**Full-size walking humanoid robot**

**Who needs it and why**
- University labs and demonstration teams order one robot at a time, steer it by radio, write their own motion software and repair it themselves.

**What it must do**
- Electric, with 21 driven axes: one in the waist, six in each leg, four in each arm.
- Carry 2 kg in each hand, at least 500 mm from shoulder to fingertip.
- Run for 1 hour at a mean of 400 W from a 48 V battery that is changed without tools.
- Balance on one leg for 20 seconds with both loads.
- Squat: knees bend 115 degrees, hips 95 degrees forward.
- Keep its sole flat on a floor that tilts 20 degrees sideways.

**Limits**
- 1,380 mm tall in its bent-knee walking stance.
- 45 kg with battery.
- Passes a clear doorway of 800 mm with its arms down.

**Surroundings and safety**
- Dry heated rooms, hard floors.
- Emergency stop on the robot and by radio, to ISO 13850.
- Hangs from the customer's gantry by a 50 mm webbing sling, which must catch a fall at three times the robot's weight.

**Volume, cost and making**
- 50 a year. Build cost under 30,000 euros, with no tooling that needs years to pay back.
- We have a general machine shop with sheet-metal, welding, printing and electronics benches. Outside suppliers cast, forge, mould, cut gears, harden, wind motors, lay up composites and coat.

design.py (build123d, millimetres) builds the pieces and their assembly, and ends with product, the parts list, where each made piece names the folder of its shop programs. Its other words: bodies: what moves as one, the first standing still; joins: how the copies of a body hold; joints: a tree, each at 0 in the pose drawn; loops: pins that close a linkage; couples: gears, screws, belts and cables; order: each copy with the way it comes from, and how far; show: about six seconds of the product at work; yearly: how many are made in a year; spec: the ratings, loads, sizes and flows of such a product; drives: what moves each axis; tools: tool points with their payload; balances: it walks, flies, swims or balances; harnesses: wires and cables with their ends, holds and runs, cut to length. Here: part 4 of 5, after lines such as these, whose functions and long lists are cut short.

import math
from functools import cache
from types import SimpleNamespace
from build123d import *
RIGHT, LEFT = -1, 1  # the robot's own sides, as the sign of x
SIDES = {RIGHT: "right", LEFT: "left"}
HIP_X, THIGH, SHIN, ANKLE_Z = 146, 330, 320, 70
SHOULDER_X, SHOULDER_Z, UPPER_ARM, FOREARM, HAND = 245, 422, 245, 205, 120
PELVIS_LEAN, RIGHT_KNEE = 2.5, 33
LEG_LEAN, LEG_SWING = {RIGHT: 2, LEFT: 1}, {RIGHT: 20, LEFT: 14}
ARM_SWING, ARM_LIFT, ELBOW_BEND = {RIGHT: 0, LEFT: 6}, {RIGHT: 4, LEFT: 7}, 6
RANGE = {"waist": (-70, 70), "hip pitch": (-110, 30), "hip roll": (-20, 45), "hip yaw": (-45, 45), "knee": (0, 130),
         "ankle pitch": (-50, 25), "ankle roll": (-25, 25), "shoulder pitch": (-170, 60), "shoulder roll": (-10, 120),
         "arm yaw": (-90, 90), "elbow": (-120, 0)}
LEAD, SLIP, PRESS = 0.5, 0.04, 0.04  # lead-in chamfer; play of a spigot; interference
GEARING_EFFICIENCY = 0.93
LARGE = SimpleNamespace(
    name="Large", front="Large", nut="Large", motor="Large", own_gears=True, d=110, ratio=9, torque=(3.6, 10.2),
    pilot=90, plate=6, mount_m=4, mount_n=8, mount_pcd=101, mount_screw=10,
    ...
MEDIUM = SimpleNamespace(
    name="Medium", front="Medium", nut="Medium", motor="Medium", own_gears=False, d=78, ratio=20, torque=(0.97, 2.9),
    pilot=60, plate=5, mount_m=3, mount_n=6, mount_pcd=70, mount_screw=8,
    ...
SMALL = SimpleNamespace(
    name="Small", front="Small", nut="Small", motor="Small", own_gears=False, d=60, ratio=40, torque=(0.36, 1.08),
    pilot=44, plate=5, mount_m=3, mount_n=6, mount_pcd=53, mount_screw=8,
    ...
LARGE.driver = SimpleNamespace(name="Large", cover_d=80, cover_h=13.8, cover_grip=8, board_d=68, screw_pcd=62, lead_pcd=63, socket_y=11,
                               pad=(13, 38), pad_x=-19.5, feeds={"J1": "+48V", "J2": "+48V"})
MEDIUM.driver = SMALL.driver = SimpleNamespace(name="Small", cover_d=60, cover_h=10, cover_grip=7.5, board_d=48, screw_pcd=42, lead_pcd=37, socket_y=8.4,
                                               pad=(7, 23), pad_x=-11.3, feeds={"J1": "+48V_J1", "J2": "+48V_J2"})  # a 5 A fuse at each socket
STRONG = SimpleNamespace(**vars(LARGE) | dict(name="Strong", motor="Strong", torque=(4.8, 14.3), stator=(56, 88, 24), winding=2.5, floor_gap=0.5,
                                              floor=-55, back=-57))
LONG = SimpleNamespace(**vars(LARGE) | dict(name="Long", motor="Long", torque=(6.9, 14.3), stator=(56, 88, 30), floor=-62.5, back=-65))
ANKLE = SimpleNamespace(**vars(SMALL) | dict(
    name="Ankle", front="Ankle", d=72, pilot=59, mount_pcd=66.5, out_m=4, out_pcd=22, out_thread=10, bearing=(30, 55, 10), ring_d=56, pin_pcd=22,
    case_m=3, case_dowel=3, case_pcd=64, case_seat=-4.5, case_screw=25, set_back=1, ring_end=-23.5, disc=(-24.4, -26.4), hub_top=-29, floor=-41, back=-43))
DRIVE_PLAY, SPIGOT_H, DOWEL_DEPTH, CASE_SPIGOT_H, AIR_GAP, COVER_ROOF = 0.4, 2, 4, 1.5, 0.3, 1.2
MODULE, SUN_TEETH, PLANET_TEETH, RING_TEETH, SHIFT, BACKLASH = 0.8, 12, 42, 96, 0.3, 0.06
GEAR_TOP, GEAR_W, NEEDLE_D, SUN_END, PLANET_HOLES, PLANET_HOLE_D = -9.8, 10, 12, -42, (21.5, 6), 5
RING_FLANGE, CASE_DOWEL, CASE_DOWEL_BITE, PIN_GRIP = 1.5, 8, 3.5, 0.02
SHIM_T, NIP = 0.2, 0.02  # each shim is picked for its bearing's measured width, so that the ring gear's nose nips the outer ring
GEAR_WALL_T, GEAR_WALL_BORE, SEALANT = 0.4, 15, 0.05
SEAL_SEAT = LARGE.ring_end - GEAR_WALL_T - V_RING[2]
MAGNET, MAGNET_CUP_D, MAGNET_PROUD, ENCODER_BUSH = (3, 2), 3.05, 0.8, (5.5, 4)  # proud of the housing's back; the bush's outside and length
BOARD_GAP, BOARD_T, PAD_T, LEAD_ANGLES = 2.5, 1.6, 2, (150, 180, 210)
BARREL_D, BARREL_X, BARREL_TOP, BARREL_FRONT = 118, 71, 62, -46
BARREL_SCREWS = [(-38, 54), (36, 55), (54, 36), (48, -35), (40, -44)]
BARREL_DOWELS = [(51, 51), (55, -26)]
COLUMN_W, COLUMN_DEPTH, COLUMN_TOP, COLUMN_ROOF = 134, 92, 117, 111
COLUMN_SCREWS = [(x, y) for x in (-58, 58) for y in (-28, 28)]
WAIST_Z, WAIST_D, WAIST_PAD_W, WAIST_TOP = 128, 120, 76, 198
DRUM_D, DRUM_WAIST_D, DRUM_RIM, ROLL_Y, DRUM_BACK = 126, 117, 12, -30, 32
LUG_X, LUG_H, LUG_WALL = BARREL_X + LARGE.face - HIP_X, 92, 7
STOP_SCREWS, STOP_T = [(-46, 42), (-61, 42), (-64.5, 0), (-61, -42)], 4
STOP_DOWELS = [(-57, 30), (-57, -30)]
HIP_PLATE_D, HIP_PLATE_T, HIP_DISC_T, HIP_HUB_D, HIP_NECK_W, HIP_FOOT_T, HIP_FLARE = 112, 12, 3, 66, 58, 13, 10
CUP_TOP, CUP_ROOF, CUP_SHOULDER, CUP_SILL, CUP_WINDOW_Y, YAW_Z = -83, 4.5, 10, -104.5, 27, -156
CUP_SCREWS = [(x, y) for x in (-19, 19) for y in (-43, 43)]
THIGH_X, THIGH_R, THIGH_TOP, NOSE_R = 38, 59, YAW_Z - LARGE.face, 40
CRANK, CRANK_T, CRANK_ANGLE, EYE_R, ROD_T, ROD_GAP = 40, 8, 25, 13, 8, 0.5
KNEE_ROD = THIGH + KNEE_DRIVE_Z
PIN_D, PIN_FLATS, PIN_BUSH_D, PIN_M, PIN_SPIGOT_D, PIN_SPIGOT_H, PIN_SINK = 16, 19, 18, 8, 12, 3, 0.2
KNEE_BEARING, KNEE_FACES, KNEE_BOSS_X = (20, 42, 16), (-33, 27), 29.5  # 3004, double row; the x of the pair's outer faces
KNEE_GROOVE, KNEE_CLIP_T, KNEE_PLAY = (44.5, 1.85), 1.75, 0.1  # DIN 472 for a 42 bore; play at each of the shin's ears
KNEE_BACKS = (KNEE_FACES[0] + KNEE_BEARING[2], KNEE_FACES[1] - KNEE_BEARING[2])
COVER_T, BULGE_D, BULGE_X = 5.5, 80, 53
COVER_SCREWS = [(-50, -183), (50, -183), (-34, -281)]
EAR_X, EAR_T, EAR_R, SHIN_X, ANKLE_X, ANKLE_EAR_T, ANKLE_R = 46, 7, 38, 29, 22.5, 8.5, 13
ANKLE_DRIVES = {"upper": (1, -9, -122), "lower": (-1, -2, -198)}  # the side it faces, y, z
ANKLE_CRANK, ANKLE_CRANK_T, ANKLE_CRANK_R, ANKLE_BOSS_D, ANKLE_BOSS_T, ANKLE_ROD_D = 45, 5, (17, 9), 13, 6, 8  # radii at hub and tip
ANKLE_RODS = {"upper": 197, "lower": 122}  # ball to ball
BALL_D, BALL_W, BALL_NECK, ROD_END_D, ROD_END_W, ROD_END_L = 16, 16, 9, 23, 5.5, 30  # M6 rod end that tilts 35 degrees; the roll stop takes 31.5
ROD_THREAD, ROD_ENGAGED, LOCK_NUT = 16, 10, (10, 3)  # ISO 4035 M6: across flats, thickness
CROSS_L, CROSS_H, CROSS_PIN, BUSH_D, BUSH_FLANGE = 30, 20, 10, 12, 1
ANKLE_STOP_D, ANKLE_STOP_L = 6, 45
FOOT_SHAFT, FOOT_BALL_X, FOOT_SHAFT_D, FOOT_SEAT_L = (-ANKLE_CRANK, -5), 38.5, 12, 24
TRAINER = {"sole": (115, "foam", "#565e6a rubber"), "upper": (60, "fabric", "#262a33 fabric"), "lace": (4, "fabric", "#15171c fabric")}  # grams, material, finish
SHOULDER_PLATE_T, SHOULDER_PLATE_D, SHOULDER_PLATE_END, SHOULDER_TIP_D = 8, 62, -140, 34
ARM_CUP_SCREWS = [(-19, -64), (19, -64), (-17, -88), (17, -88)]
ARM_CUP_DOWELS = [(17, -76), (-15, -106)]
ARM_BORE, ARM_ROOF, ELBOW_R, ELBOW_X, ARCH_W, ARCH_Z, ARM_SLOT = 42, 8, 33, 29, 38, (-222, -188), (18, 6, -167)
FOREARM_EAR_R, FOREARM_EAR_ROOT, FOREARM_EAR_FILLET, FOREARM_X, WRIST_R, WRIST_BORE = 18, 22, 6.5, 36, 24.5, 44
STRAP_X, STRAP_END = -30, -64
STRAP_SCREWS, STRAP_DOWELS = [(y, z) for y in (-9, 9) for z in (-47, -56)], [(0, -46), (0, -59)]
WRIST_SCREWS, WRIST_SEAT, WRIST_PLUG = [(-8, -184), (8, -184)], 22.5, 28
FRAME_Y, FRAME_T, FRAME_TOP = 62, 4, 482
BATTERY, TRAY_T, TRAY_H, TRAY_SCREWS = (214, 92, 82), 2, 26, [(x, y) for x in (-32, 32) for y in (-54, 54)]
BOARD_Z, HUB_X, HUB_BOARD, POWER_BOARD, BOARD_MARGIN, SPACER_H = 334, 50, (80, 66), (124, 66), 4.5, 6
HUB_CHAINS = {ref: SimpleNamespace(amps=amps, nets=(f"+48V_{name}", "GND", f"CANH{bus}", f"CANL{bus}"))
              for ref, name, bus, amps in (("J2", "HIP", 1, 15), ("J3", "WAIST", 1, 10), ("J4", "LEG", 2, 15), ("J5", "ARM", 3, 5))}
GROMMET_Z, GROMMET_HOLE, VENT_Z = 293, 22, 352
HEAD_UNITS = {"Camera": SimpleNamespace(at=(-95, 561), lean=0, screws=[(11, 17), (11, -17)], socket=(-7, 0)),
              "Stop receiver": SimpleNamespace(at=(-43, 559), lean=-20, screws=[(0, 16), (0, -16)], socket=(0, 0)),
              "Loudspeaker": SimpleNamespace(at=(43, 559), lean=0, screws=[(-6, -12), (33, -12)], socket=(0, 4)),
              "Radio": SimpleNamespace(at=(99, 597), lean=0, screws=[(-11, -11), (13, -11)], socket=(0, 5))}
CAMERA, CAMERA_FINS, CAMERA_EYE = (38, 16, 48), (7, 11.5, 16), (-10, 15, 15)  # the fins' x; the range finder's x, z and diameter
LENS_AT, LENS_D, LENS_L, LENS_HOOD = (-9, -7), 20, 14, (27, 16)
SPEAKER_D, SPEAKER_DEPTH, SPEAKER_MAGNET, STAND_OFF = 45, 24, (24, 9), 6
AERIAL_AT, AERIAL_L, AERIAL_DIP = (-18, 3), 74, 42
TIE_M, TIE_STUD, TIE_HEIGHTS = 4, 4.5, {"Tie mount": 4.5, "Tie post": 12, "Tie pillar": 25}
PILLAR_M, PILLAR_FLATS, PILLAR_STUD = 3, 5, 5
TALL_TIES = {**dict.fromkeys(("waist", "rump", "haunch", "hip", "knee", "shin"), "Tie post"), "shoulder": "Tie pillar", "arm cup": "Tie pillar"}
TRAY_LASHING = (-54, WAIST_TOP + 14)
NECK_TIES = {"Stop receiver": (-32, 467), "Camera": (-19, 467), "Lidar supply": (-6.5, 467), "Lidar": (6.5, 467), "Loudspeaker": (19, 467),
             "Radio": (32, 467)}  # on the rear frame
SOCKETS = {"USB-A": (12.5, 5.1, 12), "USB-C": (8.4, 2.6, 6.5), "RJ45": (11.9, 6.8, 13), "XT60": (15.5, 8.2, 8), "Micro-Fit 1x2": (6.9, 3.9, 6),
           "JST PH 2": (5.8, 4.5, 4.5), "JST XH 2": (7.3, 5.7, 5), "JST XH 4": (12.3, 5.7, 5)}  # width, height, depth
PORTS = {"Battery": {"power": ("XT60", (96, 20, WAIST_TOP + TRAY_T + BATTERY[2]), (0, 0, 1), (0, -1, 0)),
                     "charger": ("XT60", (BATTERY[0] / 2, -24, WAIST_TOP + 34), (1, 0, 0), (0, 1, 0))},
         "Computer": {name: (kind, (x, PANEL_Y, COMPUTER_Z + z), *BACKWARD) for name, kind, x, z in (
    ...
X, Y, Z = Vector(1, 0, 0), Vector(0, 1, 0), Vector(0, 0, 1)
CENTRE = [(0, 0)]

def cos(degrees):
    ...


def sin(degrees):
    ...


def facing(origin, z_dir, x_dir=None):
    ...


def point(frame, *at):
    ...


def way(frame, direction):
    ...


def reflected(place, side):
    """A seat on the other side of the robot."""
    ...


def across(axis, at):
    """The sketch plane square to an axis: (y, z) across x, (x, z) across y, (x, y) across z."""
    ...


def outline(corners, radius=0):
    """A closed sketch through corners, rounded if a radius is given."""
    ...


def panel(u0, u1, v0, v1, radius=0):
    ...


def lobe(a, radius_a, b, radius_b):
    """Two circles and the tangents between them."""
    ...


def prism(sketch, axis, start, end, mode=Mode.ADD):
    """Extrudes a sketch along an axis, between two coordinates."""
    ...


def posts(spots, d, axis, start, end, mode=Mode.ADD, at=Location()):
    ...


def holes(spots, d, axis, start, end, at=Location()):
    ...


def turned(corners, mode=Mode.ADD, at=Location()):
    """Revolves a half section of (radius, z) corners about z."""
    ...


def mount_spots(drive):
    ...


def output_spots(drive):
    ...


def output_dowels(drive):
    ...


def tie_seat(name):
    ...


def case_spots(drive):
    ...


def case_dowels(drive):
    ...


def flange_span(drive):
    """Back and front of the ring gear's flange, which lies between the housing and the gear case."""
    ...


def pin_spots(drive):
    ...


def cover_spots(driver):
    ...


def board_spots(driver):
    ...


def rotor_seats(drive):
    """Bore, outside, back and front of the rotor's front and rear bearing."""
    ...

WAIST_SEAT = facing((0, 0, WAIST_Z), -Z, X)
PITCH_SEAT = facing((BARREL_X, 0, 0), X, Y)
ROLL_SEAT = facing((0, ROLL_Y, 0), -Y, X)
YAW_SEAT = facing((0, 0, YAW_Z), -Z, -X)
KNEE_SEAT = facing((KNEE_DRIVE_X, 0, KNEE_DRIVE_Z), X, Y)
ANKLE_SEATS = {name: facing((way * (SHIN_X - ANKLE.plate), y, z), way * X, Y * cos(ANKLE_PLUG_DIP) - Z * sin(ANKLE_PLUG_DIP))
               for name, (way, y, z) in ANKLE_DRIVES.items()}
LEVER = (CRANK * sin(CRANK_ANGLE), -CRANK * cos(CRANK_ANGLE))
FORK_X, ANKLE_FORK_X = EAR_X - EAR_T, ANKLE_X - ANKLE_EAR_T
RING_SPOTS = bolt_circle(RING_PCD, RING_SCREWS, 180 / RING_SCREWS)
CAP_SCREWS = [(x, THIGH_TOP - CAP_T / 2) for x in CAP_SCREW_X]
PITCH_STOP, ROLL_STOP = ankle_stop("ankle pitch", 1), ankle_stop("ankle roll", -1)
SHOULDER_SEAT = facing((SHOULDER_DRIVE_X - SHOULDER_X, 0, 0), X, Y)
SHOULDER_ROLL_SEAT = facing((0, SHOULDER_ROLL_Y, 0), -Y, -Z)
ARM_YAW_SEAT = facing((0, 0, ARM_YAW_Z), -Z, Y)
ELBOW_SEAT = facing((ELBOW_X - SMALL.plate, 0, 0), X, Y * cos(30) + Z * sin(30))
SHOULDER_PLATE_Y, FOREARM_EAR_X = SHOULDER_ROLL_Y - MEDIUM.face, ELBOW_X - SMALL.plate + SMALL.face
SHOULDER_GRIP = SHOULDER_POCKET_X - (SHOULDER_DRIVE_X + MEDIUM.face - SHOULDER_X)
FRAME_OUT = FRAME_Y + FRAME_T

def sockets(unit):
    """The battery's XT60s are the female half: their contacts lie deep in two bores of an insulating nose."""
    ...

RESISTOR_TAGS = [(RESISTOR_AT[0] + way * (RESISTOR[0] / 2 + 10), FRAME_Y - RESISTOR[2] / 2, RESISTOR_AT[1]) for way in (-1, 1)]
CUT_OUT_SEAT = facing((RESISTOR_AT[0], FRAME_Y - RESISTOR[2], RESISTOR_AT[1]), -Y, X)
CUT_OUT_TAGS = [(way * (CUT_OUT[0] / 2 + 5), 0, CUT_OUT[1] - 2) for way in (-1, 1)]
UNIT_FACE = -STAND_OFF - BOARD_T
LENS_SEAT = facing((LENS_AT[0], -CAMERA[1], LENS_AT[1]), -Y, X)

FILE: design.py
def camera():
    """A lens under a range finder, beside a finned heat sink; its back is at y = 0."""
    (w, depth, h), (eye_x, eye_z, eye_d) = CAMERA, CAMERA_EYE
    with BuildPart() as unit:
        prism(panel(2, w / 2, -h / 2, h / 2, 2), "y", -depth, 0)
        prism(lobe(LENS_AT, LENS_D / 2 + 2, (eye_x, eye_z), eye_d / 2 + 1.5), "y", -depth, 0)
        prism(panel(-12, 4, -14, 18), "y", -depth / 2, 0)
        for x in CAMERA_FINS:
            prism(panel(x - 1, x + 1, 2 - h / 2, h / 2 - 2), "y", -depth - 9, -depth)
        turned([(0, 0), (LENS_D / 2, 0), (LENS_D / 2, LENS_L, LEAD), (8, LENS_L), (6, LENS_L - 3), (0, LENS_L - 2)], at=LENS_SEAT)
        turned([(0, 0), (eye_d / 2, 0), (eye_d / 2, 8, LEAD), (5.5, 8), (4, 6), (0, 6)], at=facing((eye_x, -depth, eye_z), -Y, X))
        holes(HEAD_UNITS["Camera"].screws, 3, "y", 0, UNIT_FACE)
        sockets("Camera")
    return unit.part


def lens_hood():
    d, length = LENS_HOOD
    with BuildPart() as hood:
        turned([(LENS_D / 2, 0), (d / 2 - 1.5, 0), (d / 2, length - 4), (d / 2, length, LEAD), (LENS_D / 2, length, LEAD)])
    return hood.part


def open_board(name, shape, blocks, cans):
    """A bare module on two tapped stand-offs that end at y = 0, with its socket behind.
    Blocks are x, z, width, height and how far they stand out; cans are x, z, diameter and the same."""
    (kind, (x, _, z), *_), = PORTS[name].values()
    w, h, _ = SOCKETS[kind]
    prism(shape, "y", UNIT_FACE, -STAND_OFF)
    prism(panel(x - w / 2 - 1, x + w / 2 + 1, z - h / 2 - 1, z + h / 2 + 1), "y", -STAND_OFF, 0)
    posts(HEAD_UNITS[name].screws, 6, "y", -STAND_OFF, 0)
    for x, z, w, h, out in blocks:
        prism(panel(x - w / 2, x + w / 2, z - h / 2, z + h / 2), "y", UNIT_FACE - out, UNIT_FACE)
    for x, z, d, out in cans:
        posts([(x, z)], d, "y", UNIT_FACE - out, UNIT_FACE)
    holes(HEAD_UNITS[name].screws, 3, "y", 0, UNIT_FACE)
    sockets(name)


def stop_receiver():
    """Its relay, its radio module, two capacitors and a stub aerial."""
    with BuildPart() as unit:
        open_board("Stop receiver", panel(-15, 15, -22, 22, 3), [(4, -4, 19, 15, 16), (-13, 11, 17, 12, 5), (9, -17, 8, 6, 9)],
                   [(9, 10, 8, 12), (-10, -15, 6, 10)])
        posts([(-17, UNIT_FACE - 2.8)], 4, "z", 15, 32)
    return unit.part


def loudspeaker():
    """An open basket on the end of its amplifier's board."""
    r, (magnet_d, magnet_h), seat = SPEAKER_D / 2, SPEAKER_MAGNET, facing((0, UNIT_FACE, 0), -Y, X)
    with BuildSketch() as board:
        Circle(magnet_d / 2 + 2)
        add(panel(-11, 45, -18, -3, 3))
    with BuildPart() as unit:
        turned([(0, 0), (magnet_d / 2, 0), (magnet_d / 2, magnet_h), (6, magnet_h), (6, magnet_h + 4), (r - 4, SPEAKER_DEPTH - 3), (r, SPEAKER_DEPTH - 3),
                (r, SPEAKER_DEPTH, LEAD), (r - 3, SPEAKER_DEPTH), (6, magnet_h + 7), (4, magnet_h + 9), (0, magnet_h + 10)], at=seat)
        spoke = outline([(magnet_d / 2 - 3, magnet_h - 1), (magnet_d / 2 - 1, magnet_h - 1), (r - 0.5, SPEAKER_DEPTH - 2), (r - 2.5, SPEAKER_DEPTH - 2)])
        for angle in range(45, 360, 90):
            extrude(seat * Rot(0, 0, angle) * (Plane.XZ * spoke), 2.5, both=True)
        open_board("Loudspeaker", board.sketch, [(17, -12, 7, 7, 2), (41, -10, 5, 11, 7)], [(26, -8, 7, 11)])
    return unit.part


def radio():
    """Its screening can, chips and pin header, and the aerial's socket."""
    with BuildPart() as unit:
        open_board("Radio", outline([(-24, -16), (18, -16), (23, -8), (23, 18), (-14, 18), (-24, 9)], 2),
                   [(5, 7, 16, 13, 3.5), (-8, 12, 5, 5, 1.5), (2, -7, 7, 7, 1.5), (19, 6, 3, 18, 7)], [(*AERIAL_AT, 5, 6), (11, -4, 4, 5)])
    return unit.part


def aerial():
    with BuildPart() as rod:
        turned([(2.5, 0), (4.5, 0), (4.5, 15, 1), (0, 15), (0, 6), (2.5, 6)])
        turned([(0, 0), (3, 0), (2.5, AERIAL_L - 12), (4, AERIAL_L - 10), (4, AERIAL_L, 1.5), (0, AERIAL_L)],
               at=facing((0, 0, 10), (cos(AERIAL_DIP), -sin(AERIAL_DIP), 0)))
    return rod.part


COPIES, BODIES = {}, {"pelvis": []}
JOINS, JOINTS, COUPLES, LOOPS, DRIVES, DRIVERS, MOUNTS = [], [], [], [], [], {}, {}
FLIP = Rot(180, 0, 0)


def listed(vector):
    return [round(v, 5) for v in vector]


def put(piece, place, body):
    """Adds a copy of a piece to a body, and gives its name."""
    COPIES.setdefault(piece, []).append(place)
    BODIES.setdefault(body, []).append(name := f"{piece}-{len(COPIES[piece])}")
    return name


def copies(piece, part):
    return [place * part for place in COPIES[piece]]


def join(kind, *pairs):
    JOINS.extend([a, b, kind] for a, b in pairs)


def hinge(name, on, moves, frame, axis=Z, limits=None, posed=0):
    JOINTS.append({"name": name, "type": "hinge", "on": on, "moves": moves, "at": listed(frame.position), "axis": listed(way(frame, axis))})
    if limits:
        JOINTS[-1]["range"] = [round(limit - posed, 1) for limit in limits]


class Bench:
    """The steps by which one sub-assembly goes together."""

    def __init__(self, name):
        self.name, self.steps = name, []

    def step(self, names, frame, side=Z, travel=60):
        self.steps.append({"put": names, "from": listed(way(frame, side)), "travel": travel} if self.steps else {"put": names})

    def fit(self, piece, place, body, side=Z, travel=60):
        self.step([name := put(piece, place, body)], place, side, travel)
        return name

    def fit_all(self, piece, places, body, side=Z, travel=40):
        self.step(names := [put(piece, place, body) for place in places], places[0], side, travel)
        return names

    def screw(self, m, length, frame, spots, body, kind="Screw", travel=None):
        """Screws whose heads bear on the frame's xy plane. All screws in metal go in with threadlocker."""
        return self.fit_all(f"{kind} M{m}x{length}", [frame * Pos(*spot) for spot in spots], body, Z, travel or length + 12)

    def screw_along(self, m, length, frame, axis, at, sign, spots, body, kind="Screw", travel=None):
        """Screws at spots across an axis of a link, with their heads toward sign."""
        out = sign * {"x": X, "y": Y, "z": Z}[axis]
        places = [frame * facing(across(axis, at).from_local_coords(spot), out) for spot in spots]
        return self.fit_all(f"{kind} M{m}x{length}", places, body, Z, travel or length + 12)

    def bearing(self, piece, place, outer_body, inner_body, side=Z):
        self.step(rings := [put(f"{piece} outer", place, outer_body), put(f"{piece} inner", place, inner_body)], place, side, 80)
        return rings

    def tie_mount(self, key, piece, seat, body):
        MOUNTS[key] = self.fit(piece, seat, body), seat * Pos(0, 0, TIE_HEIGHTS[piece])

    def tie_mounts(self, link, side, body, *names):
        for name in names:
            self.tie_mount((name, side), TALL_TIES.get(name, "Tie mount"), link * reflected(tie_seat(name), side), body)

    def take(self, other, frame, side=Z, travel=90):
        first = not self.steps
        self.steps.append({"group": other.name, "steps": other.steps})
        self.steps.append({"put": [f"@{other.name}"]} if first else {"put": [f"@{other.name}"], "from": listed(way(frame, side)), "travel": travel})


def planetary_stage(bench, joint, seat, turn, fixed, moved, disc):
    """The large drive's own gears, greased and shut in; gives the sun, which comes in with the rotor."""
    out, rotor = seat * Rot(0, 0, turn), f"{joint} rotor"
    annulus = bench.fit("Ring gear", seat, fixed, -Z, 80)
    planets, needles = [], []
    for k, spot in enumerate(pin_spots(LARGE), 1):
        body, round_about = f"{joint} planet {k}", turn + 120 * k - 60
        place = out * Pos(*spot, GEAR_TOP - GEAR_W) * Rot(0, 0, round_about * (1 - RING_TEETH / PLANET_TEETH) - turn)
        planets.append(put("Planet", place, body))
        needles.append(put("Needle bearing", place, body))
        hinge(body, moved, body, place)
        COUPLES.append({"follows": body, "drive": joint, "ratio": -RING_TEETH / PLANET_TEETH, "between": [planets[-1], annulus], "planet": True})
    bench.step(planets, seat, -Z)
    bench.step(needles, seat, -Z)
    pins = bench.fit_all("Planet pin", [out * Pos(*spot) for spot in pin_spots(LARGE)], moved, -Z)
    join("press", *zip(needles, planets), *[(pin, disc) for pin in pins])
    join("glue", (bench.fit("Gear wall", seat * Pos(0, 0, LARGE.ring_end - GEAR_WALL_T), fixed, -Z, 80), annulus))
    sun = put("Sun", seat * Rot(0, 0, LARGE.ratio * (turn + 60) + 180 / SUN_TEETH), rotor)
    COUPLES.append({"follows": rotor, "drive": joint, "ratio": LARGE.ratio, "between": [sun, planets[0]], "planet": True})
    return sun


def gear_set(bench, drive, joint, seat, turn, fixed, moved, disc):
    """The bought two-stage set of the medium, small and ankle drives; gives its sun, which comes in with the rotor."""
    rotor = f"{joint} rotor"
    parts = [put(f"{drive.name} gear set ring", seat, fixed), put(f"{drive.name} gear set output", seat * Rot(0, 0, turn), moved),
             put(f"{drive.name} gear set sun", seat, rotor)]
    bench.step(parts[:2], seat, -Z)
    join("glue", (parts[1], disc))  # the three pins drive the carrier; high-strength retaining compound fills their play, and cures with the case screwed shut
    COUPLES.append({"follows": rotor, "drive": joint, "ratio": drive.ratio, "between": [parts[2], parts[1]], "unit": True})
    return parts[2]


def build_drive(joint, drive, seat, out, fixed, moved):
    """One joint drive, with its case at seat and its output at out; gives its bench and its stator and rotor."""
    size, driver, rotor = drive.name, drive.driver, f"{joint} rotor"
    bench, motor, spindle = Bench(f"{joint} drive"), Bench(f"{joint} motor"), Bench(f"{joint} spindle")
    across_seat = way(seat.inverse() * out, X)
    turn = math.degrees(math.atan2(across_seat.Y, across_seat.X))
    hinge(rotor, fixed, rotor, seat)

    case = bench.fit(f"{drive.front} gear case", seat, fixed)
    outer, inner = bench.bearing(f"{drive.front} output bearing", seat * Pos(0, 0, -drive.bearing[2]), fixed, moved, -Z)
    disc = bench.fit(f"{drive.front} carrier", out, moved, -Z)
    bench.fit(f"{drive.nut} bearing nut", out, moved)
    bench.fit(f"{drive.front} bearing shim", seat * Pos(0, 0, -drive.bearing[2] - SHIM_T), fixed, -Z)
    dowel_end = flange_span(drive)[1] + CASE_DOWEL_BITE - CASE_DOWEL
    dowels = bench.fit_all(f"Dowel {drive.case_dowel}x{CASE_DOWEL}", [seat * Pos(*spot, dowel_end) for spot in case_dowels(drive)], fixed, -Z, 20)
    rod = bench.fit(f"{size} encoder rod", out, moved, -Z, 70)
    tail = Pos(0, 0, drive.back - MAGNET_PROUD)
    output_magnet = bench.fit("Encoder magnet", out * tail, moved, -Z)
    join("press", (outer, case), (inner, disc), (rod, disc), *[(dowel, case) for dowel in dowels])
    if drive.own_gears:
        sun = planetary_stage(bench, joint, seat, turn, fixed, moved, disc)
    else:
        sun = gear_set(bench, drive, joint, seat, turn, fixed, moved, disc)

    # The rotor's bearings are pressed on by their inner rings; their outer rings then slide into the housing
    motor_seat = seat * Pos(0, 0, -drive.set_back)
    hub = spindle.fit(f"{drive.motor} rotor hub", motor_seat, rotor)
    join("press", (spindle.fit("Encoder bush", seat * tail, rotor, -Z), hub))
    cup = motor.fit(f"{size} housing", seat, fixed)
    for number, (_, _, back, _) in zip(drive.rotor_bearings, rotor_seats(drive)):
        outer, inner = spindle.bearing(f"Bearing {number}", seat * Pos(0, 0, back), fixed, rotor, -Z)
        join("glue", (outer, cup))
        join("press", (inner, hub))
    magnets = spindle.fit(f"{drive.motor} rotor", motor_seat, rotor, -Z)
    spindle.step([sun], seat)
    if drive.own_gears:
        join("press", (spindle.fit("V-ring", seat * Pos(0, 0, SEAL_SEAT), rotor), hub))
    windings = motor.fit(f"{drive.motor} stator", motor_seat, fixed)
    motor.take(spindle, seat)
    bench.take(motor, seat, -Z)
    bench.screw(drive.case_m, drive.case_screw, seat * Pos(0, 0, drive.case_seat), case_spots(drive), fixed)

    pad = bench.fit(f"{driver.name} gap pad", seat * Pos(driver.pad_x, 0, drive.back) * FLIP, fixed)
    under_board = seat * Pos(0, 0, drive.back - BOARD_GAP) * FLIP
    board = bench.fit(f"{driver.name} driver", under_board, fixed)
    bench.screw(2, 6, under_board * Pos(0, 0, BOARD_T), board_spots(driver), fixed)
    bench.fit("Elbow cover" if joint.endswith("elbow") else f"{driver.name} cover", seat * Pos(0, 0, drive.back), fixed, -Z)
    bench.screw(2, 10, seat * Pos(0, 0, drive.back - driver.cover_grip) * FLIP, cover_spots(driver), fixed)
    dowels = bench.fit_all(f"Dowel {drive.dowel}x8", [out * Pos(*spot, drive.face - DOWEL_DEPTH) for spot in output_dowels(drive)], moved)
    join("press", (sun, hub), *[(dowel, disc) for dowel in dowels])
    join("glue", (magnets, hub), (windings, cup), (output_magnet, rod), (pad, cup))
    join("solder", (windings, board))
    DRIVERS[joint] = (board, under_board, driver)
    return bench, [windings, magnets]


def mount_drive(link, joint, drive, seat, out, fixed, moved):
    """Builds a drive, pushes it into its seat and screws it there; gives its stator and rotor."""
    bench, motor = build_drive(joint, drive, seat, out, fixed, moved)
    link.take(bench, seat, -Z)
    link.screw(drive.mount_m, drive.mount_screw, seat * Pos(0, 0, drive.plate - drive.mount_m), mount_spots(drive), fixed)
    return motor


def geared(drive):
    """Rated and peak torque at a drive's output."""
    return [torque * drive.ratio * GEARING_EFFICIENCY for torque in drive.torque]


def rate(joint, motor, drive, speed, gain=1, **more):
    rated, peak = geared(drive)
    DRIVES.append({"joint": joint, "by": motor, "rated": round(rated * gain, 1), "peak": round(peak * gain), "speed": speed, "brake": False, **more})


def driven_axis(link, joint, drive, seat, out, fixed, moved, limits, posed, speed):
    """A joint that a drive turns directly; limits and posed are about the drive's own axis."""
    hinge(joint, fixed, moved, seat, Z, limits, posed)
    rate(joint, mount_drive(link, joint, drive, seat, out, fixed, moved), drive, speed)


def bolt_output(bench, drive, out, grip, length, body, travel=None):
    bench.screw(drive.out_m, length, out * Pos(0, 0, drive.face + grip), output_spots(drive), body, travel=travel)


def bolt_drum(bench, drive, out, grip, length, body):
    """A drum's screws come in through its open back."""
    bolt_output(bench, drive, out, grip, length, body)
    bench.steps[-1] = {"put": bench.steps[-1]["put"], "path": [listed(way(out, Z * 40)), listed(way(out, X * 110))]}


def signed(axis, sign):
    return sorted(sign * limit for limit in RANGE[axis])


HIP_Z = ANKLE_Z + (THIGH * cos(LEG_SWING[RIGHT]) + SHIN * cos(RIGHT_KNEE - LEG_SWING[RIGHT])) * cos(LEG_LEAN[RIGHT]) + HIP_X * sin(PELVIS_LEAN)
TORSO = Pos(0, 0, HIP_Z) * Rot(0, -PELVIS_LEAN, 0)


def leg_pose(side):
    """The frames of a leg's links and the angles of its joints, with the sole flat on the floor."""
    hip = TORSO * Pos(side * HIP_X, 0, 0)
    drop = (hip.position.Z - ANKLE_Z) / cos(LEG_LEAN[side]) - THIGH * cos(LEG_SWING[side])
    back = math.degrees(math.acos(drop / SHIN))
    thigh = Pos(hip.position) * Rot(0, LEG_LEAN[side], 0) * Rot(-LEG_SWING[side], 0, 0)
    pitch, roll, yaw = (hip.inverse() * thigh).orientation
    shin = thigh * Pos(0, 0, -THIGH) * Rot(LEG_SWING[side] + back, 0, 0)
    cross = shin * Pos(0, 0, -SHIN) * Rot(-back, 0, 0)
    return SimpleNamespace(pitch=pitch, roll=roll, yaw=yaw, knee=LEG_SWING[side] + back, ankle=-back, drum=hip * Rot(pitch, 0, 0),
                           cup=hip * Rot(pitch, roll, 0), thigh=thigh, shin=shin, cross=cross, foot=cross * Rot(0, -LEG_LEAN[side], 0))


def arm_pose(side):
    socket = TORSO * Pos(side * SHOULDER_X, 0, SHOULDER_Z)
    upper = socket * Rot(-ARM_SWING[side], -side * ARM_LIFT[side], 0)
    return SimpleNamespace(socket=socket, drum=socket * Rot(-ARM_SWING[side], 0, 0), upper=upper,
                           fore=upper * Pos(0, 0, -UPPER_ARM) * Rot(-ELBOW_BEND, 0, 0))


LEGS, ARMS = {side: leg_pose(side) for side in SIDES}, {side: arm_pose(side) for side in SIDES}
OVER = {LEFT: Location(), RIGHT: Rot(0, 180, 0)}  # turns a shared piece over for the right side
ROUND = {LEFT: Location(), RIGHT: Rot(0, 0, 180)}


def build_pelvis(robot):
    barrel = robot.fit("Pelvis barrel", TORSO, "pelvis")
    for side, hand in SIDES.items():
        dowels = robot.fit_all("Dowel 5x12", [TORSO * facing((side * (BARREL_X - 7), *spot), side * X) for spot in BARREL_DOWELS], "pelvis")
        join("press", *[(dowel, barrel) for dowel in dowels])
        end = Bench(f"{hand} pelvis end")
        end.fit(f"Pelvis plate {hand}", TORSO, "pelvis")
        out = LEGS[side].drum * OVER[side] * Pos(-HIP_X, 0, 0) * PITCH_SEAT
        driven_axis(end, f"{hand} hip pitch", STRONG, TORSO * OVER[side] * PITCH_SEAT, out, "pelvis", f"{hand} hip drum",
                    signed("hip pitch", side), side * LEGS[side].pitch, 860)
        robot.take(end, TORSO, side * X)
        robot.screw_along(4, 10, TORSO, "x", side * (BARREL_X + 2), side, BARREL_SCREWS, "pelvis")
        robot.tie_mounts(TORSO, side, "pelvis", "rump", "haunch", "crotch")

def build_hip(robot, side):
    hand, leg = SIDES[side], LEGS[side]
    drum, cup, thigh = f"{hand} hip drum", f"{hand} yaw cup", f"{hand} thigh"
    front, shell = ROLL_Y - LARGE.plate, Bench(drum)
    body = shell.fit("Hip drum", leg.drum * OVER[side], drum)
    dowels = shell.fit_all("Dowel 5x12", [leg.drum * facing((side * x, front - STOP_T, z), Y) for x, z in STOP_DOWELS], drum, -Z)
    join("press", *[(dowel, body) for dowel in dowels])
    robot.take(shell, leg.drum, side * X)
    bolt_drum(robot, LARGE, leg.drum * OVER[side] * Pos(-HIP_X, 0, 0) * PITCH_SEAT, LUG_WALL, 16, drum)
    robot.tie_mounts(leg.drum, side, drum, "hip")
    roll_out = leg.cup * ROLL_SEAT
    driven_axis(robot, f"{hand} hip roll", LONG, leg.drum * ROLL_SEAT * Rot(0, 0, 90), roll_out, drum, cup, signed("hip roll", side), -leg.roll, 690)
    robot.fit("Roll stop", leg.drum * facing((0, front - STOP_T * (side == RIGHT), 0), -side * Y, side * X), drum, side * Z)
    robot.screw_along(3, 10, leg.drum, "y", front - STOP_T, -1, [(side * x, z) for x, z in STOP_SCREWS], drum)

    yoke, seat = Bench(f"{hand} hip yoke"), Bench(f"{hand} yaw unit")
    yoke.fit("Hip plate", leg.cup, cup)
    yoke.fit("Yaw cup", leg.cup * ROUND[side], cup, -Z)
    yoke.screw_along(5, 12, leg.cup, "z", CUP_TOP - CUP_ROOF, -1, CUP_SCREWS, cup, travel=90)
    yoke.tie_mounts(leg.cup, side, cup, "cup rear", "cup front")
    seat.fit("Yaw ring", leg.cup, cup)
    driven_axis(seat, f"{hand} hip yaw", LARGE, leg.cup * ROUND[side] * YAW_SEAT, leg.thigh * YAW_SEAT, cup, thigh, RANGE["hip yaw"], -leg.yaw, 690)
    yoke.take(seat, leg.cup, -Z)
    yoke.screw_along(3, 10, leg.cup, "z", YAW_Z - 3, -1, RING_SPOTS, cup)
    yoke.fit("Thigh cap", leg.thigh, thigh, -Z)
    bolt_output(yoke, LARGE, leg.thigh * YAW_SEAT, 5, 14, thigh)
    robot.take(yoke, leg.cup, -Y, 130)
    bolt_output(robot, LARGE, roll_out, HIP_PLATE_T - 5, 16, cup)


def build_thigh(side):
    """The thigh with the knee's drive, crank, rod and bearings; gives its bench and the pin that the shin takes."""
    hand, leg = SIDES[side], LEGS[side]
    thigh, shin, crank, rod = f"{hand} thigh", f"{hand} shin", f"{hand} knee crank", f"{hand} knee rod"
    bench, linkage = Bench(thigh), Bench(f"{hand} knee linkage")
    body = bench.fit(f"Thigh {hand}", leg.thigh, thigh)
    bench.tie_mounts(leg.thigh, side, thigh, "thigh", "knee")
    on_knee = lambda x: leg.shin * facing((side * x, 0, 0), side * X)
    slack = KNEE_GROOVE[1] - KNEE_CLIP_T
    bench.fit("Knee circlip", on_knee(KNEE_BACKS[0] + slack), thigh, -Z)
    bench.fit("Knee circlip", on_knee(KNEE_BACKS[1] - KNEE_GROOVE[1]), thigh)
    rings = [bench.bearing("Knee bearing", on_knee(KNEE_BACKS[1]), thigh, shin)]
    bench.fit("Knee sleeve", on_knee(KNEE_BACKS[0]), shin, -Z)
    rings.append(bench.bearing("Knee bearing", on_knee(KNEE_FACES[0]), thigh, shin, -Z))
    join("press", *[(outer, body) for outer, _ in rings])

    seat = leg.thigh * reflected(KNEE_SEAT, side)
    out = facing(seat.position, way(seat, Z), way(leg.shin, (0, *LEVER)))
    hinge(crank, thigh, crank, seat)
    rate(f"{hand} knee", mount_drive(bench, crank, STRONG, seat, out, thigh, crank), STRONG, 860)
    crank_pin = out * Pos(CRANK, 0, LARGE.face + CRANK_T)
    lever_pin = leg.shin * facing((side * FORK_X, *LEVER), -side * X)
    along = way(leg.thigh, X)
    rod_place = facing(point(crank_pin, 0, 0, ROD_GAP + ROD_T / 2) - along * ROD_T / 2, along, way(leg.thigh, Y))
    link = linkage.fit("Knee rod", rod_place, rod)
    join("press", *[(bush, link) for bush in linkage.fit_all("Rod bush", [rod_place, rod_place * Pos(0, -KNEE_ROD)], rod)])
    linkage.fit("Crank pin", crank_pin, crank)
    pin = linkage.fit("Knee pin", lever_pin, shin)
    linkage.fit("Knee crank", out, crank, -Z)
    linkage.screw(PIN_M, 16, out * Pos(CRANK, 0, LARGE.face + PIN_SINK) * FLIP, CENTRE, crank, "Flat screw")
    bench.take(linkage, out)
    bolt_output(bench, LARGE, out, CRANK_T - 5, 12, crank)
    bench.fit("Knee spacer", on_knee(KNEE_FACES[1]), shin)
    bench.fit("Knee collar", on_knee(KNEE_FACES[0]) * FLIP, shin)
    hinge(rod, crank, rod, crank_pin)
    LOOPS.append({"between": [rod, shin], "at": listed(point(lever_pin, 0, 0, ROD_T / 2)), "axis": listed(along)})
    return bench, pin


def crank_pin_for(seat, ball, rod):
    """Where an ankle crank's ball lies, in the drive's frame, when its rod reaches the foot's ball."""
    target, height = point(seat.inverse(), ball), ANKLE.face + ANKLE_BOSS_T + BALL_W / 2
    reach, flat = math.hypot(target.X, target.Y), math.sqrt(rod ** 2 - (height - target.Z) ** 2)
    spread = math.degrees(math.acos((reach ** 2 + ANKLE_CRANK ** 2 - flat ** 2) / (2 * reach * ANKLE_CRANK)))
    toward = math.degrees(math.atan2(target.Y, target.X))
    return min(toward + spread, toward - spread, key=cos), height


def build_shin(side):
    """The shin with both ankle drives, the cross, the foot and the rods."""
    hand, leg = SIDES[side], LEGS[side]
    shin, cross, foot = f"{hand} shin", f"{hand} ankle cross", f"{hand} foot"
    bench, last = Bench(shin), Bench(foot)
    body = bench.fit("Shin", leg.shin, shin)
    for sign in (-1, 1):
        join("press", (bench.fit("Ankle bush", leg.cross * facing((sign * ANKLE_FORK_X, 0, 0), sign * X), shin, -Z, 12), body))

    plate = last.fit("Foot", leg.foot, foot)
    lug = CROSS_L / 2 + BUSH_FLANGE + 0.1
    for sign in (-1, 1):
        join("press", (last.fit("Ankle bush", leg.foot * facing((0, sign * lug, 0), sign * Y), foot, -Z, 12), plate))
    block = last.fit("Ankle cross", leg.cross, cross)
    for sign in (-1, 1):
        join("press", (last.fit("Ankle roll pin", leg.cross * facing((0, sign * (CROSS_PIN / 2 + 0.1), 0), sign * Y), cross), block))
    stop = f"Dowel {ANKLE_STOP_D}x{ANKLE_STOP_L}"
    join("press", (last.fit(stop, leg.foot * facing((0, -ANKLE_STOP_L / 2, ROLL_STOP[1]), Y), foot), plate))
    join("press", (last.fit("Foot shaft", leg.foot * facing((0, *FOOT_SHAFT), X), foot), plate))
    bench.take(last, leg.shin, -Z)
    join("press", (bench.fit("Ankle pitch pin", leg.cross * facing((-ANKLE_X, 0, 0), X), cross), block))
    join("press", (bench.fit(stop, leg.shin * Pos(0, 0, -SHIN) * facing((-ANKLE_STOP_L / 2, *PITCH_STOP), X), shin), body))
    hinge(f"{hand} ankle pitch", shin, cross, leg.cross, X, RANGE["ankle pitch"], leg.ankle)
    hinge(f"{hand} ankle roll", cross, foot, leg.cross, Y, RANGE["ankle roll"], -LEG_LEAN[side])

    levers = {"upper": ("pitch", "roll", -FOOT_SHAFT[0]), "lower": ("roll", "pitch", FOOT_BALL_X)}
    for level, (sign, _, _) in ANKLE_DRIVES.items():
        crank, rod, seat = f"{hand} {level} ankle crank", f"{hand} {level} ankle rod", leg.shin * ANKLE_SEATS[level]
        low = leg.foot * facing((sign * FOOT_BALL_X, *FOOT_SHAFT), sign * X)
        angle, height = crank_pin_for(seat, low.position, ANKLE_RODS[level])
        out = seat * Rot(0, 0, angle)
        high = out * Pos(ANKLE_CRANK, 0, height)
        hinge(crank, shin, crank, seat)
        axis, other, lever = levers[level]
        rate(f"{hand} ankle {axis}", mount_drive(bench, crank, ANKLE, seat, out, shin, crank), ANKLE, 460, 2 * lever / ANKLE_CRANK,
             **{"with": f"{hand} ankle {other}"})  # both motors work both axes, by their sum and their difference
        bench.fit("Ankle crank", out, crank)
        bench.screw(ANKLE.out_m, 12, out * Pos(0, 0, ANKLE.face + ANKLE_CRANK_T - PIN_SINK), output_spots(ANKLE), crank, "Flat screw")

        up = (high.position - low.position).normalized()
        middle = facing((high.position + low.position) / 2, up, way(seat, Z) - up * way(seat, Z).dot(up))
        strut = Bench(rod)
        strut.fit(f"{level.title()} ankle rod", middle, rod)
        for end, ball, carrier_body in ((middle, high, crank), (middle * FLIP, low, foot)):
            strut.fit("Lock nut M6", end * Pos(0, 0, ANKLE_RODS[level] / 2 - ROD_END_L - LOCK_NUT[1]), rod)
            strut.step([put("Rod end", end * Pos(0, 0, ANKLE_RODS[level] / 2), rod), put("Rod end ball", ball, carrier_body)], end)
        bench.take(strut, seat)
        bench.screw(6, 22, high * Pos(0, 0, BALL_W / 2), CENTRE, crank, "Button screw")
        bench.screw(6, 25, low * Pos(0, 0, BALL_W / 2), CENTRE, foot, "Button screw")
        JOINTS.append({"name": rod, "type": "ball", "on": crank, "moves": rod, "at": listed(high.position), "axis": listed(up)})
        LOOPS.append({"between": [rod, foot], "type": "ball", "at": listed(low.position), "axis": listed(way(low, Z))})
    bench.tie_mounts(leg.shin, side, shin, "shin")
    shoe = [put(f"Trainer {part} {hand}", leg.foot * Pos(0, 0, -ANKLE_Z), foot) for part in TRAINER]
    bench.step(shoe, leg.foot, -Z, 90)
    join("glue", (shoe[1], plate))  # contact adhesive on the insole, so that the plate can't creep in the shoe
    return bench


def build_leg(robot, side):
    hand, leg = SIDES[side], LEGS[side]
    thigh, shin = f"{hand} thigh", f"{hand} shin"
    build_hip(robot, side)
    hinge(f"{hand} knee", thigh, shin, leg.shin, X, RANGE["knee"], leg.knee)
    bench, pin = build_thigh(side)
    bench.take(build_shin(side), leg.shin, -Z, 120)
    bench.steps[-1]["aside"] = {pin: listed(way(leg.shin, -side * X * (PIN_SPIGOT_H + ROD_GAP)))}
    bench.fit("Knee shaft", leg.shin * facing((0, 0, 0), side * X), shin, Z, 110)
    inner_face = leg.shin * facing((-side * EAR_X, 0, 0), -side * X)
    bench.fit("Knee cap", inner_face, shin)
    bench.screw(6, 16, inner_face * Pos(0, 0, 3), CENTRE, shin, "Button screw")
    bench.screw_along(PIN_M, 16, leg.shin, "x", side * (EAR_X - PIN_SINK), side, [LEVER], shin, "Flat screw")
    bench.fit(f"Thigh cover {hand}", leg.thigh, thigh, side * X)
    bench.screw_along(3, 8, leg.thigh, "x", side * (THIGH_X + COVER_T - 3), side, COVER_SCREWS, thigh)
    robot.take(bench, leg.thigh, -Z, 30)
    for sign in (-1, 1):
        robot.screw_along(5, 18, leg.thigh, "y", sign * THIGH_R, sign, CAP_SCREWS, thigh, "Button screw")


def build_arm(robot, side):
    hand, arm = SIDES[side], ARMS[side]
    drum, cup, upper, fore = f"{hand} shoulder drum", f"{hand} arm cup", f"{hand} upper arm", f"{hand} forearm"
    robot.fit("Shoulder drum", arm.drum * OVER[side], drum, X)
    bolt_drum(robot, MEDIUM, arm.drum * OVER[side] * SHOULDER_SEAT, SHOULDER_GRIP, 20, drum)
    driven_axis(robot, f"{hand} shoulder roll", MEDIUM, arm.drum * SHOULDER_ROLL_SEAT * Rot(0, 0, -60 * side), arm.upper * SHOULDER_ROLL_SEAT, drum, cup,
                signed("shoulder roll", side), side * ARM_LIFT[side], 570)
    robot.tie_mounts(arm.drum, side, drum, "shoulder")

    bench = Bench(f"{hand} arm")
    bench.fit("Arm cup", arm.upper, cup)
    bench.tie_mounts(arm.upper, side, cup, "arm cup")
    driven_axis(bench, f"{hand} arm yaw", SMALL, arm.upper * ARM_YAW_SEAT, arm.upper * ARM_YAW_SEAT, cup, upper, RANGE["arm yaw"], 0, 570)
    tube = bench.fit("Upper arm", arm.upper, upper, -Z)
    bench.tie_mounts(arm.upper, side, upper, "upper arm")
    bolt_output(bench, SMALL, arm.upper * ARM_YAW_SEAT, ARM_ROOF, 14, upper, 170)
    driven_axis(bench, f"{hand} elbow", SMALL, arm.upper * Pos(0, 0, -UPPER_ARM) * ELBOW_SEAT, arm.fore * ELBOW_SEAT, upper, fore,
                RANGE["elbow"], -ELBOW_BEND, 570)
    join("glue", (bench.fit("Elbow knuckle", arm.upper * Pos(0, 0, -UPPER_ARM), upper, X, 70), tube))
    lower = Bench(fore)
    join("glue", (lower.fit("Forearm", arm.fore, fore), lower.fit("Elbow liner", arm.fore, fore, Z, 90)))
    bench.take(lower, arm.fore, X)
    bolt_output(bench, SMALL, arm.fore * ELBOW_SEAT, FOREARM_X - FOREARM_EAR_X - SMALL.out_m, 10, fore)
    ear = Bench(f"{hand} elbow strap")
    strap = ear.fit("Elbow strap", arm.fore, fore)
    outer, _ = ear.bearing("Bearing 6800", arm.fore * facing((STRAP_X, 0, 0), -X), fore, upper, -Z)
    dowels = ear.fit_all("Dowel 3x8", [arm.fore * facing((STRAP_X - DOWEL_DEPTH, *spot), X) for spot in STRAP_DOWELS], fore)
    join("press", *[(part, strap) for part in (outer, *dowels)])
    bench.take(ear, arm.fore, -X)
    bench.screw_along(4, 8, arm.fore, "x", 4 - FOREARM_X, -1, STRAP_SCREWS, fore)
    bench.fit(f"Hand {hand}", arm.fore * Pos(0, 0, -FOREARM), fore, -Z)
    for sign in (-1, 1):
        bench.screw_along(2.9, 9.5, arm.fore, "y", sign * WRIST_SEAT, sign, WRIST_SCREWS, fore, "Tapping screw")
    hanger = Bench(f"{hand} shoulder plate")
    plate = hanger.fit("Shoulder plate", arm.upper, cup)
    dowels = hanger.fit_all("Dowel 4x8", [arm.upper * facing((x, SHOULDER_PLATE_Y - DOWEL_DEPTH, z), Y) for x, z in ARM_CUP_DOWELS], cup)
    join("press", *[(dowel, plate) for dowel in dowels])
    bench.take(hanger, arm.upper, -Y)
    bench.screw_along(3, 10, arm.upper, "y", SHOULDER_PLATE_Y - SHOULDER_PLATE_T + 3, -1, ARM_CUP_SCREWS, cup)
    robot.take(bench, arm.upper, -Y)
    bolt_output(robot, MEDIUM, arm.upper * SHOULDER_ROLL_SEAT, SHOULDER_PLATE_T - 4, 12, cup)


HARNESSES = []
HEAVY = SimpleNamespace(wire="AWG16 silicone", d=6.6)
LIGHT = SimpleNamespace(wire="AWG18 silicone", d=5.8)
TRUNK_D = 10


class Harness:
    def __init__(self, name):
        self.ends, self.holds, self.runs, self.wires, self.cables, self.nets = {}, {}, [], [], [], {}
        HARNESSES.append({"name": name, "ends": self.ends, "holds": self.holds, "runs": self.runs, "wires": self.wires, "cables": self.cables})

    def on_board(self, end, board, ref, out, **more):
        self.ends[end] = {"board": board, "ref": ref, "out": listed(out), **more}

    def on_driver(self, end, joint, toward):
        """A driver's two sockets are in parallel: takes the one that lies toward a direction."""
        board, frame, driver = DRIVERS[joint]
        ref = "J1" if way(frame, Y).dot(toward) > 0 else "J2"
        self.on_board(end, board, ref, way(frame, X), keyed="both sockets do the same job")
        self.nets[end] = (driver.feeds[ref], "GND", "CANH", "CANL")

    def on_hub(self, end, side, ref):
        self.on_board(end, f"Hub board-{list(SIDES).index(side) + 1}", ref, way(TORSO, Y), keyed="marker sleeves")

    def on_unit(self, end, unit, port):
        kind, *place = PORTS[unit][port]
        mouth = COPIES[unit][0] * facing(*place)
        self.ends[end] = {"on": f"{unit}-1", "by": kind, "at": listed(mouth.position), "out": listed(way(mouth, Z)), "row": listed(way(mouth, X))}

    def tie(self, name, which, d, rise=0):
        """Ties the bundle to a mount; rise tilts it away from the link."""
        mount, saddle = MOUNTS[name, which]
        self.lash(name, mount, point(saddle, 0, 0, d / 2 + 5 * abs(rise)), way(saddle, (1, 0, rise)))

    def tie_along(self, name, which, d, flat):
        """Ties the bundle along one flat of a pillar, near its tip."""
        pillar, tip = MOUNTS[name, which]
        self.lash(name, pillar, point(tip, flat * (PILLAR_FLATS + d) / 2, 0, -3), way(tip, Z))

    def lash(self, name, copy, at, along):
        self.holds[name] = {"tie": copy, "at": listed(at), "along": listed(along.normalized())}

    def run(self, *via, cover="braid"):
        self.runs.append({"via": [listed(v) if isinstance(v, Vector) else v for v in via], **({"cover": cover} if cover else {})})

    def chain(self, start, end, size, amps, fed_by=None):
        """48 V and a twisted CAN pair, pin to pin."""
        plus, minus, high, low = [a if a == b else f"{a}>{b}" for a, b in zip(HUB_CHAINS[fed_by].nets if fed_by else self.nets[start], self.nets[end])]
        self.wires += [[plus, f"{start}.1", f"{end}.1", f"{size.wire} red", amps], [minus, f"{start}.2", f"{end}.2", f"{size.wire} black", amps]]
        self.cables.append({"kind": "2x0.14 twisted pair robot cable", "d": 2.4, "from": start, "to": end,
                            "cores": [[high, "3", "3", "yellow", 0.05], [low, "4", "4", "green", 0.05]]})


def spots_on(link, side):
    """Places points given for the left side on either side's link."""
    return lambda x, y, z: point(link, side * x, y, z)


def jumper(start, start_toward, end, end_toward, size, amps):
    """The harness from one driver to the next."""
    harness = Harness(f"{end} lead")
    harness.on_driver("a", start, start_toward)
    harness.on_driver("b", end, end_toward)
    harness.chain("a", "b", size, amps)
    return harness


def wire_trunk(side):
    """Both chains of a leg: down beside the battery, in a loop behind the waist, and on to the hip's pitch and yaw drives."""
    hand, at = SIDES[side], spots_on(TORSO, side)
    trunk = Harness(f"{hand} leg trunk")
    trunk.on_hub("hip feed", side, "J2")
    trunk.on_hub("leg feed", side, "J4")
    trunk.on_driver("pitch", f"{hand} hip pitch", Z)
    trunk.on_driver("yaw", f"{hand} hip yaw", Y)
    trunk.holds["fork"] = {"at": listed(at(96, -28, 312)), "along": listed(way(TORSO, (side * 0.6, 0, -0.8)))}
    trunk.lash("tray", "Battery tray-1", at(BATTERY[0] / 2 + TRAY_T + TRUNK_D / 2, TRAY_LASHING[0] - 4, TRAY_LASHING[1]), way(TORSO, -Z))
    for name, d in (("waist", TRUNK_D), ("rump", TRUNK_D), ("crotch", HEAVY.d), ("cup rear", HEAVY.d + 1.5)):
        trunk.tie(name, side, d)
    trunk.run("hip feed", {RIGHT: 55, LEFT: 75}[side], "fork")
    trunk.run("leg feed", {RIGHT: 65, LEFT: 57}[side], "fork")
    trunk.run("fork", 118, at(116, -54, 268), "tray", 165, at(104, -30, 172), at(70, 15, 170), "waist", 205, at(72, 112, 105), "rump")
    trunk.run("rump", 95, at(34, 84, 0), "pitch")
    trunk.run("rump", 96, at(40, 77, -6), at(30, 56, -24), "crotch", 275, at(66, 55, -140), at(60, 5, -170), "cup rear", 16.2, "yaw")
    trunk.chain("hip feed", "pitch", HEAVY, 12, "J2")
    trunk.chain("leg feed", "yaw", HEAVY, 13, "J4")
    if side == LEFT:
        trunk.on_hub("waist feed", side, "J3")
        trunk.on_driver("waist drive", "waist", -Y)
        trunk.run("waist feed", 65, "fork")
        trunk.run("tray", 110, "waist drive")
        trunk.chain("waist feed", "waist drive", HEAVY, 2, "J3")


def wire_leg(side):
    hand, leg = SIDES[side], LEGS[side]
    on_drum, on_cup, on_thigh, on_shin = (spots_on(link, side) for link in (leg.drum, leg.cup, leg.thigh, leg.shin))
    lead = jumper(f"{hand} hip pitch", -Z, f"{hand} hip roll", -side * X, HEAVY, 6)
    lead.tie("haunch", side, HEAVY.d)
    lead.tie("hip", side, HEAVY.d)
    lead.run("a", 68, "haunch", 195, on_drum(-48, 72, -45), "hip", 70, on_drum(-28, 48, 64), "b")

    lead = jumper(f"{hand} hip yaw", -Y, f"{hand} knee crank", Z, HEAVY, 13)
    lead.tie("cup front", side, HEAVY.d + 1.5)
    lead.tie("thigh", side, HEAVY.d)
    lead.run("a", 16.2, "cup front", 185, on_cup(-108, -8, -140), "thigh", 66, on_thigh(-45, 68, -203), "b")

    lead = jumper(f"{hand} knee crank", -Z, f"{hand} upper ankle crank", Z, LIGHT, 3)
    lead.tie("knee", side, LIGHT.d, 0.4)
    lead.tie("shin", side, LIGHT.d)
    lead.run("a", 125, on_thigh(-66, 48, -246), on_thigh(-60, 0, -256), "knee", 176, on_shin(-90, -10, -15), "shin",
             {RIGHT: 130, LEFT: 100}[side], on_shin(-35, 34, -145), "b")
    jumper(f"{hand} upper ankle crank", -Z, f"{hand} lower ankle crank", Z, LIGHT, 1.5).run("a", 125, on_shin(0, 52, -180), "b")


def wire_arm(side):
    hand, at, on_arm = SIDES[side], spots_on(TORSO, side), spots_on(ARMS[side].upper, side)
    feed = Harness(f"{hand} arm feed")
    feed.on_hub("a", side, "J5")
    feed.on_driver("b", f"{hand} shoulder pitch", -Y)
    feed.run("a", 145, at(95, -5, 345), "b")
    feed.chain("a", "b", LIGHT, 3.5, "J5")

    lead = jumper(f"{hand} shoulder pitch", Y, f"{hand} shoulder roll", Z, LIGHT, 2.5)
    lead.tie("armpit", side, LIGHT.d)
    lead.tie_along("shoulder", side, LIGHT.d, -1)
    lead.run("a", 20, "armpit", 255, at(155, 24, 343), at(190, 50, 315), at(202, 85, 365), "shoulder", 31, "b")
    lead = jumper(f"{hand} shoulder roll", -Z, f"{hand} arm yaw", -side * X, LIGHT, 1.5)
    lead.tie_along("shoulder", side, LIGHT.d, 1)
    lead.tie_along("arm cup", side, LIGHT.d, -1)
    lead.run("a", 33, "shoulder", 180, on_arm(-38, 90, -30), on_arm(-20, 105, -65), "arm cup", 35, "b")
    lead = jumper(f"{hand} arm yaw", side * X, f"{hand} elbow", Z, LIGHT, 1)
    lead.tie_along("arm cup", side, LIGHT.d, 1)
    lead.tie("upper arm", side, LIGHT.d)
    lead.run("a", 35, "arm cup", 160, on_arm(5, 80, -120), "upper arm", 55, "b")


def wire_power():
    at, forward = spots_on(TORSO, LEFT), way(TORSO, -Y)
    pair = lambda start, end, plus, amps: [[plus, f"{start}.2", f"{end}.2", "AWG12 silicone red", amps], ["GND", f"{start}.1", f"{end}.1", "AWG12 silicone black", amps]]
    lead = Harness("battery lead")
    lead.on_unit("a", "Battery", "power")
    lead.on_board("b", "Power board-1", "J1", forward)
    lead.run("a", 110, "b", cover=None)  # long enough to unplug at the hatch
    lead.wires += pair("a", "b", "PACK", 26)
    lead = Harness("braking lead")
    lead.on_board("a", "Power board-1", "J8", forward)
    for pin, (net, colour, length, tag) in enumerate(zip(("DUMP", "BRAKE"), ("blue", "red"), (120, 70), RESISTOR_TAGS), 1):
        lead.ends[colour] = {"on": "Braking resistor-1", "by": "solder", "at": listed(at(tag[0], tag[1] - 1, tag[2])), "out": listed(forward)}
        lead.run("a", length, colour, cover=None)
        lead.wires.append([net, f"a.{pin}", f"{colour}.1", f"AWG16 silicone {colour}", 4])
    lead = Harness("cut-out lead")
    lead.on_board("a", "Power board-1", "J9", forward)
    for pin, (net, length, (x, y, z)) in enumerate(zip(("FEED", "LOOP"), (85, 70), CUT_OUT_TAGS), 1):
        lead.ends[net.lower()] = {"on": "Thermal cut-out-1", "by": "solder", "at": listed(point(TORSO * CUT_OUT_SEAT, x, y, z + 1)), "out": listed(forward)}
        lead.run("a", length, net.lower(), cover=None)
        lead.wires.append([net, f"a.{pin}", f"{net.lower()}.1", "AWG24 silicone yellow", 0.1])
    for number, (side, hand) in enumerate(SIDES.items(), 1):
        lead = Harness(f"{hand} hub feed")
        lead.on_board("a", "Power board-1", "J2" if side == LEFT else "J3", forward, keyed="both sockets carry the same nets")
        lead.on_board("b", f"Hub board-{number}", "J1", forward)
        lead.run("a", 245, at(side * 6, -FRAME_Y, GROMMET_Z), at(side * 25, -88, 294), at(side * 70, -98, 296), "b", cover=None)
        lead.wires += pair("a", "b", "+48V", 22)

    for unit, ref, nets in (("Computer", "J4", {"+12V": "AWG20 red", "GND": "AWG20 black"}),
                            ("Lidar", "J7", {"LIDAR": "AWG24 red", "GND": "AWG24 black"}),
                            ("Stop button", "J5", {"LOOP": "AWG24 yellow", "LINK": "AWG24 yellow"}),
                            ("Stop receiver", "J6", {"AUX": "AWG24 red", "GND": "AWG24 black", "LINK": "AWG24 yellow", "RUN": "AWG24 yellow"})):
        lead = Harness(f"{unit.lower()} supply")
        lead.on_board("a", "Power board-1", ref, forward)
        lead.on_unit("b", unit, "power")
        post, amps = {"Computer": (None, 3), "Lidar": ("Lidar supply", 0.6), "Stop button": (None, 0.1), "Stop receiver": (unit, 0.1)}[unit]
        lead.run("a", *(through_neck(lead, post) if post else [100]), "b", cover="sleeve")
        lead.wires += [[net, f"a.{pin}", f"b.{pin}", wire, amps] for pin, (net, wire) in enumerate(nets.items(), 1)]


def through_neck(lead, unit):
    """Ties a head unit's lead to its post under the neck plate; gives its way, with the lengths below and above."""
    below, above = {"Stop receiver": (125, 125), "Camera": (60, 175), "Lidar supply": (155, 220), "Lidar": (65, 220),
                    "Loudspeaker": (60, 130), "Radio": (62, 205)}[unit]
    lead.tie("neck", unit, 4)
    return [below, "neck", above, point(TORSO, NECK_TIES[unit][0], 38, 522)]


def wire_data():
    at = spots_on(TORSO, LEFT)
    round_frame = [340, at(-62, 22, 385), at(-108, -42, 352), at(-110, -70, 300), at(-92, -78, 236)]
    for unit in ("Camera", "Lidar", "Loudspeaker", "Radio", "Inertial unit"):
        lead = Harness(f"{unit.lower()} cable")
        lead.on_unit("a", "Computer", unit)
        lead.on_unit("b", unit, "data")
        lead.run("a", *(through_neck(lead, unit) if unit in NECK_TIES else round_frame), "b", cover=None)
        kind = "black Cat6 slim patch cable" if unit == "Lidar" else "black USB cable"
        lead.cables.append({"kind": kind, "d": 3.5, "from": "a", "to": "b", "amps": 0.5})
    for side, hand in SIDES.items():
        lead = Harness(f"{hand} hub cable")
        lead.on_unit("a", "Computer", f"{hand} hub")
        lead.on_hub("b", side, "J6")
        lead.run("a", 150, at(side * 28, 15, 380), "b", cover=None)
        cores = zip(("VUSB", "USB_DM", "USB_DP", "GND"), ("red", "white", "green", "black"))
        lead.cables.append({"kind": "4x0.08 screened USB cable", "d": 3.2, "from": "a", "to": "b",
                            "cores": [[net, str(pin), str(pin), colour, 0.05] for pin, (net, colour) in enumerate(cores, 1)]})


def wire_robot(robot):
    """All harnesses are laid before the shells go on."""
    for side in SIDES:
        wire_trunk(side)
        wire_leg(side)
        wire_arm(side)
    wire_power()
    wire_data()
    for harness in HARNESSES:
        harness["after"] = robot.steps[-1]["put"][0]


def build_waist(robot):
    bench = Bench("waist")
    bench.fit("Waist housing", TORSO, "torso")
    for side in SIDES:
        bench.tie_mounts(TORSO, side, "torso", "waist")
    seat = TORSO * WAIST_SEAT
    hinge("waist", "pelvis", "torso", seat, -Z, RANGE["waist"])
    rate("waist", mount_drive(bench, "waist", LARGE, seat, seat, "torso", "pelvis"), LARGE, 570)
    bench.fit("Waist column", TORSO, "pelvis", -Z)
    bolt_output(bench, LARGE, seat, WAIST_Z - LARGE.face - COLUMN_ROOF, 18, "pelvis", 80)
    robot.take(bench, TORSO)
    robot.screw_along(5, 16, TORSO, "z", BARREL_TOP + 9, 1, COLUMN_SCREWS, "pelvis", travel=150)
    robot.fit("Battery tray", TORSO, "torso")
    robot.screw_along(4, 8, TORSO, "z", WAIST_TOP + TRAY_T, 1, TRAY_SCREWS, "torso", "Button screw")


HUBS = {side: TORSO * facing((side * HUB_X, -FRAME_OUT - SPACER_H, BOARD_Z), -Y, side * X) for side in SIDES}
POWER = TORSO * facing((0, FRAME_Y - SPACER_H, BOARD_Z), -Y, X)


def fit_boards(bench, piece, places, face, spots):
    bench.fit_all("Board spacer", [TORSO * facing((x, face, z), -Y) for x, z in spots], "torso")
    bench.fit_all(piece, places, "torso")
    bench.screw_along(3, 12, TORSO, "y", face - SPACER_H - BOARD_T, -1, spots, "torso", "Button screw")
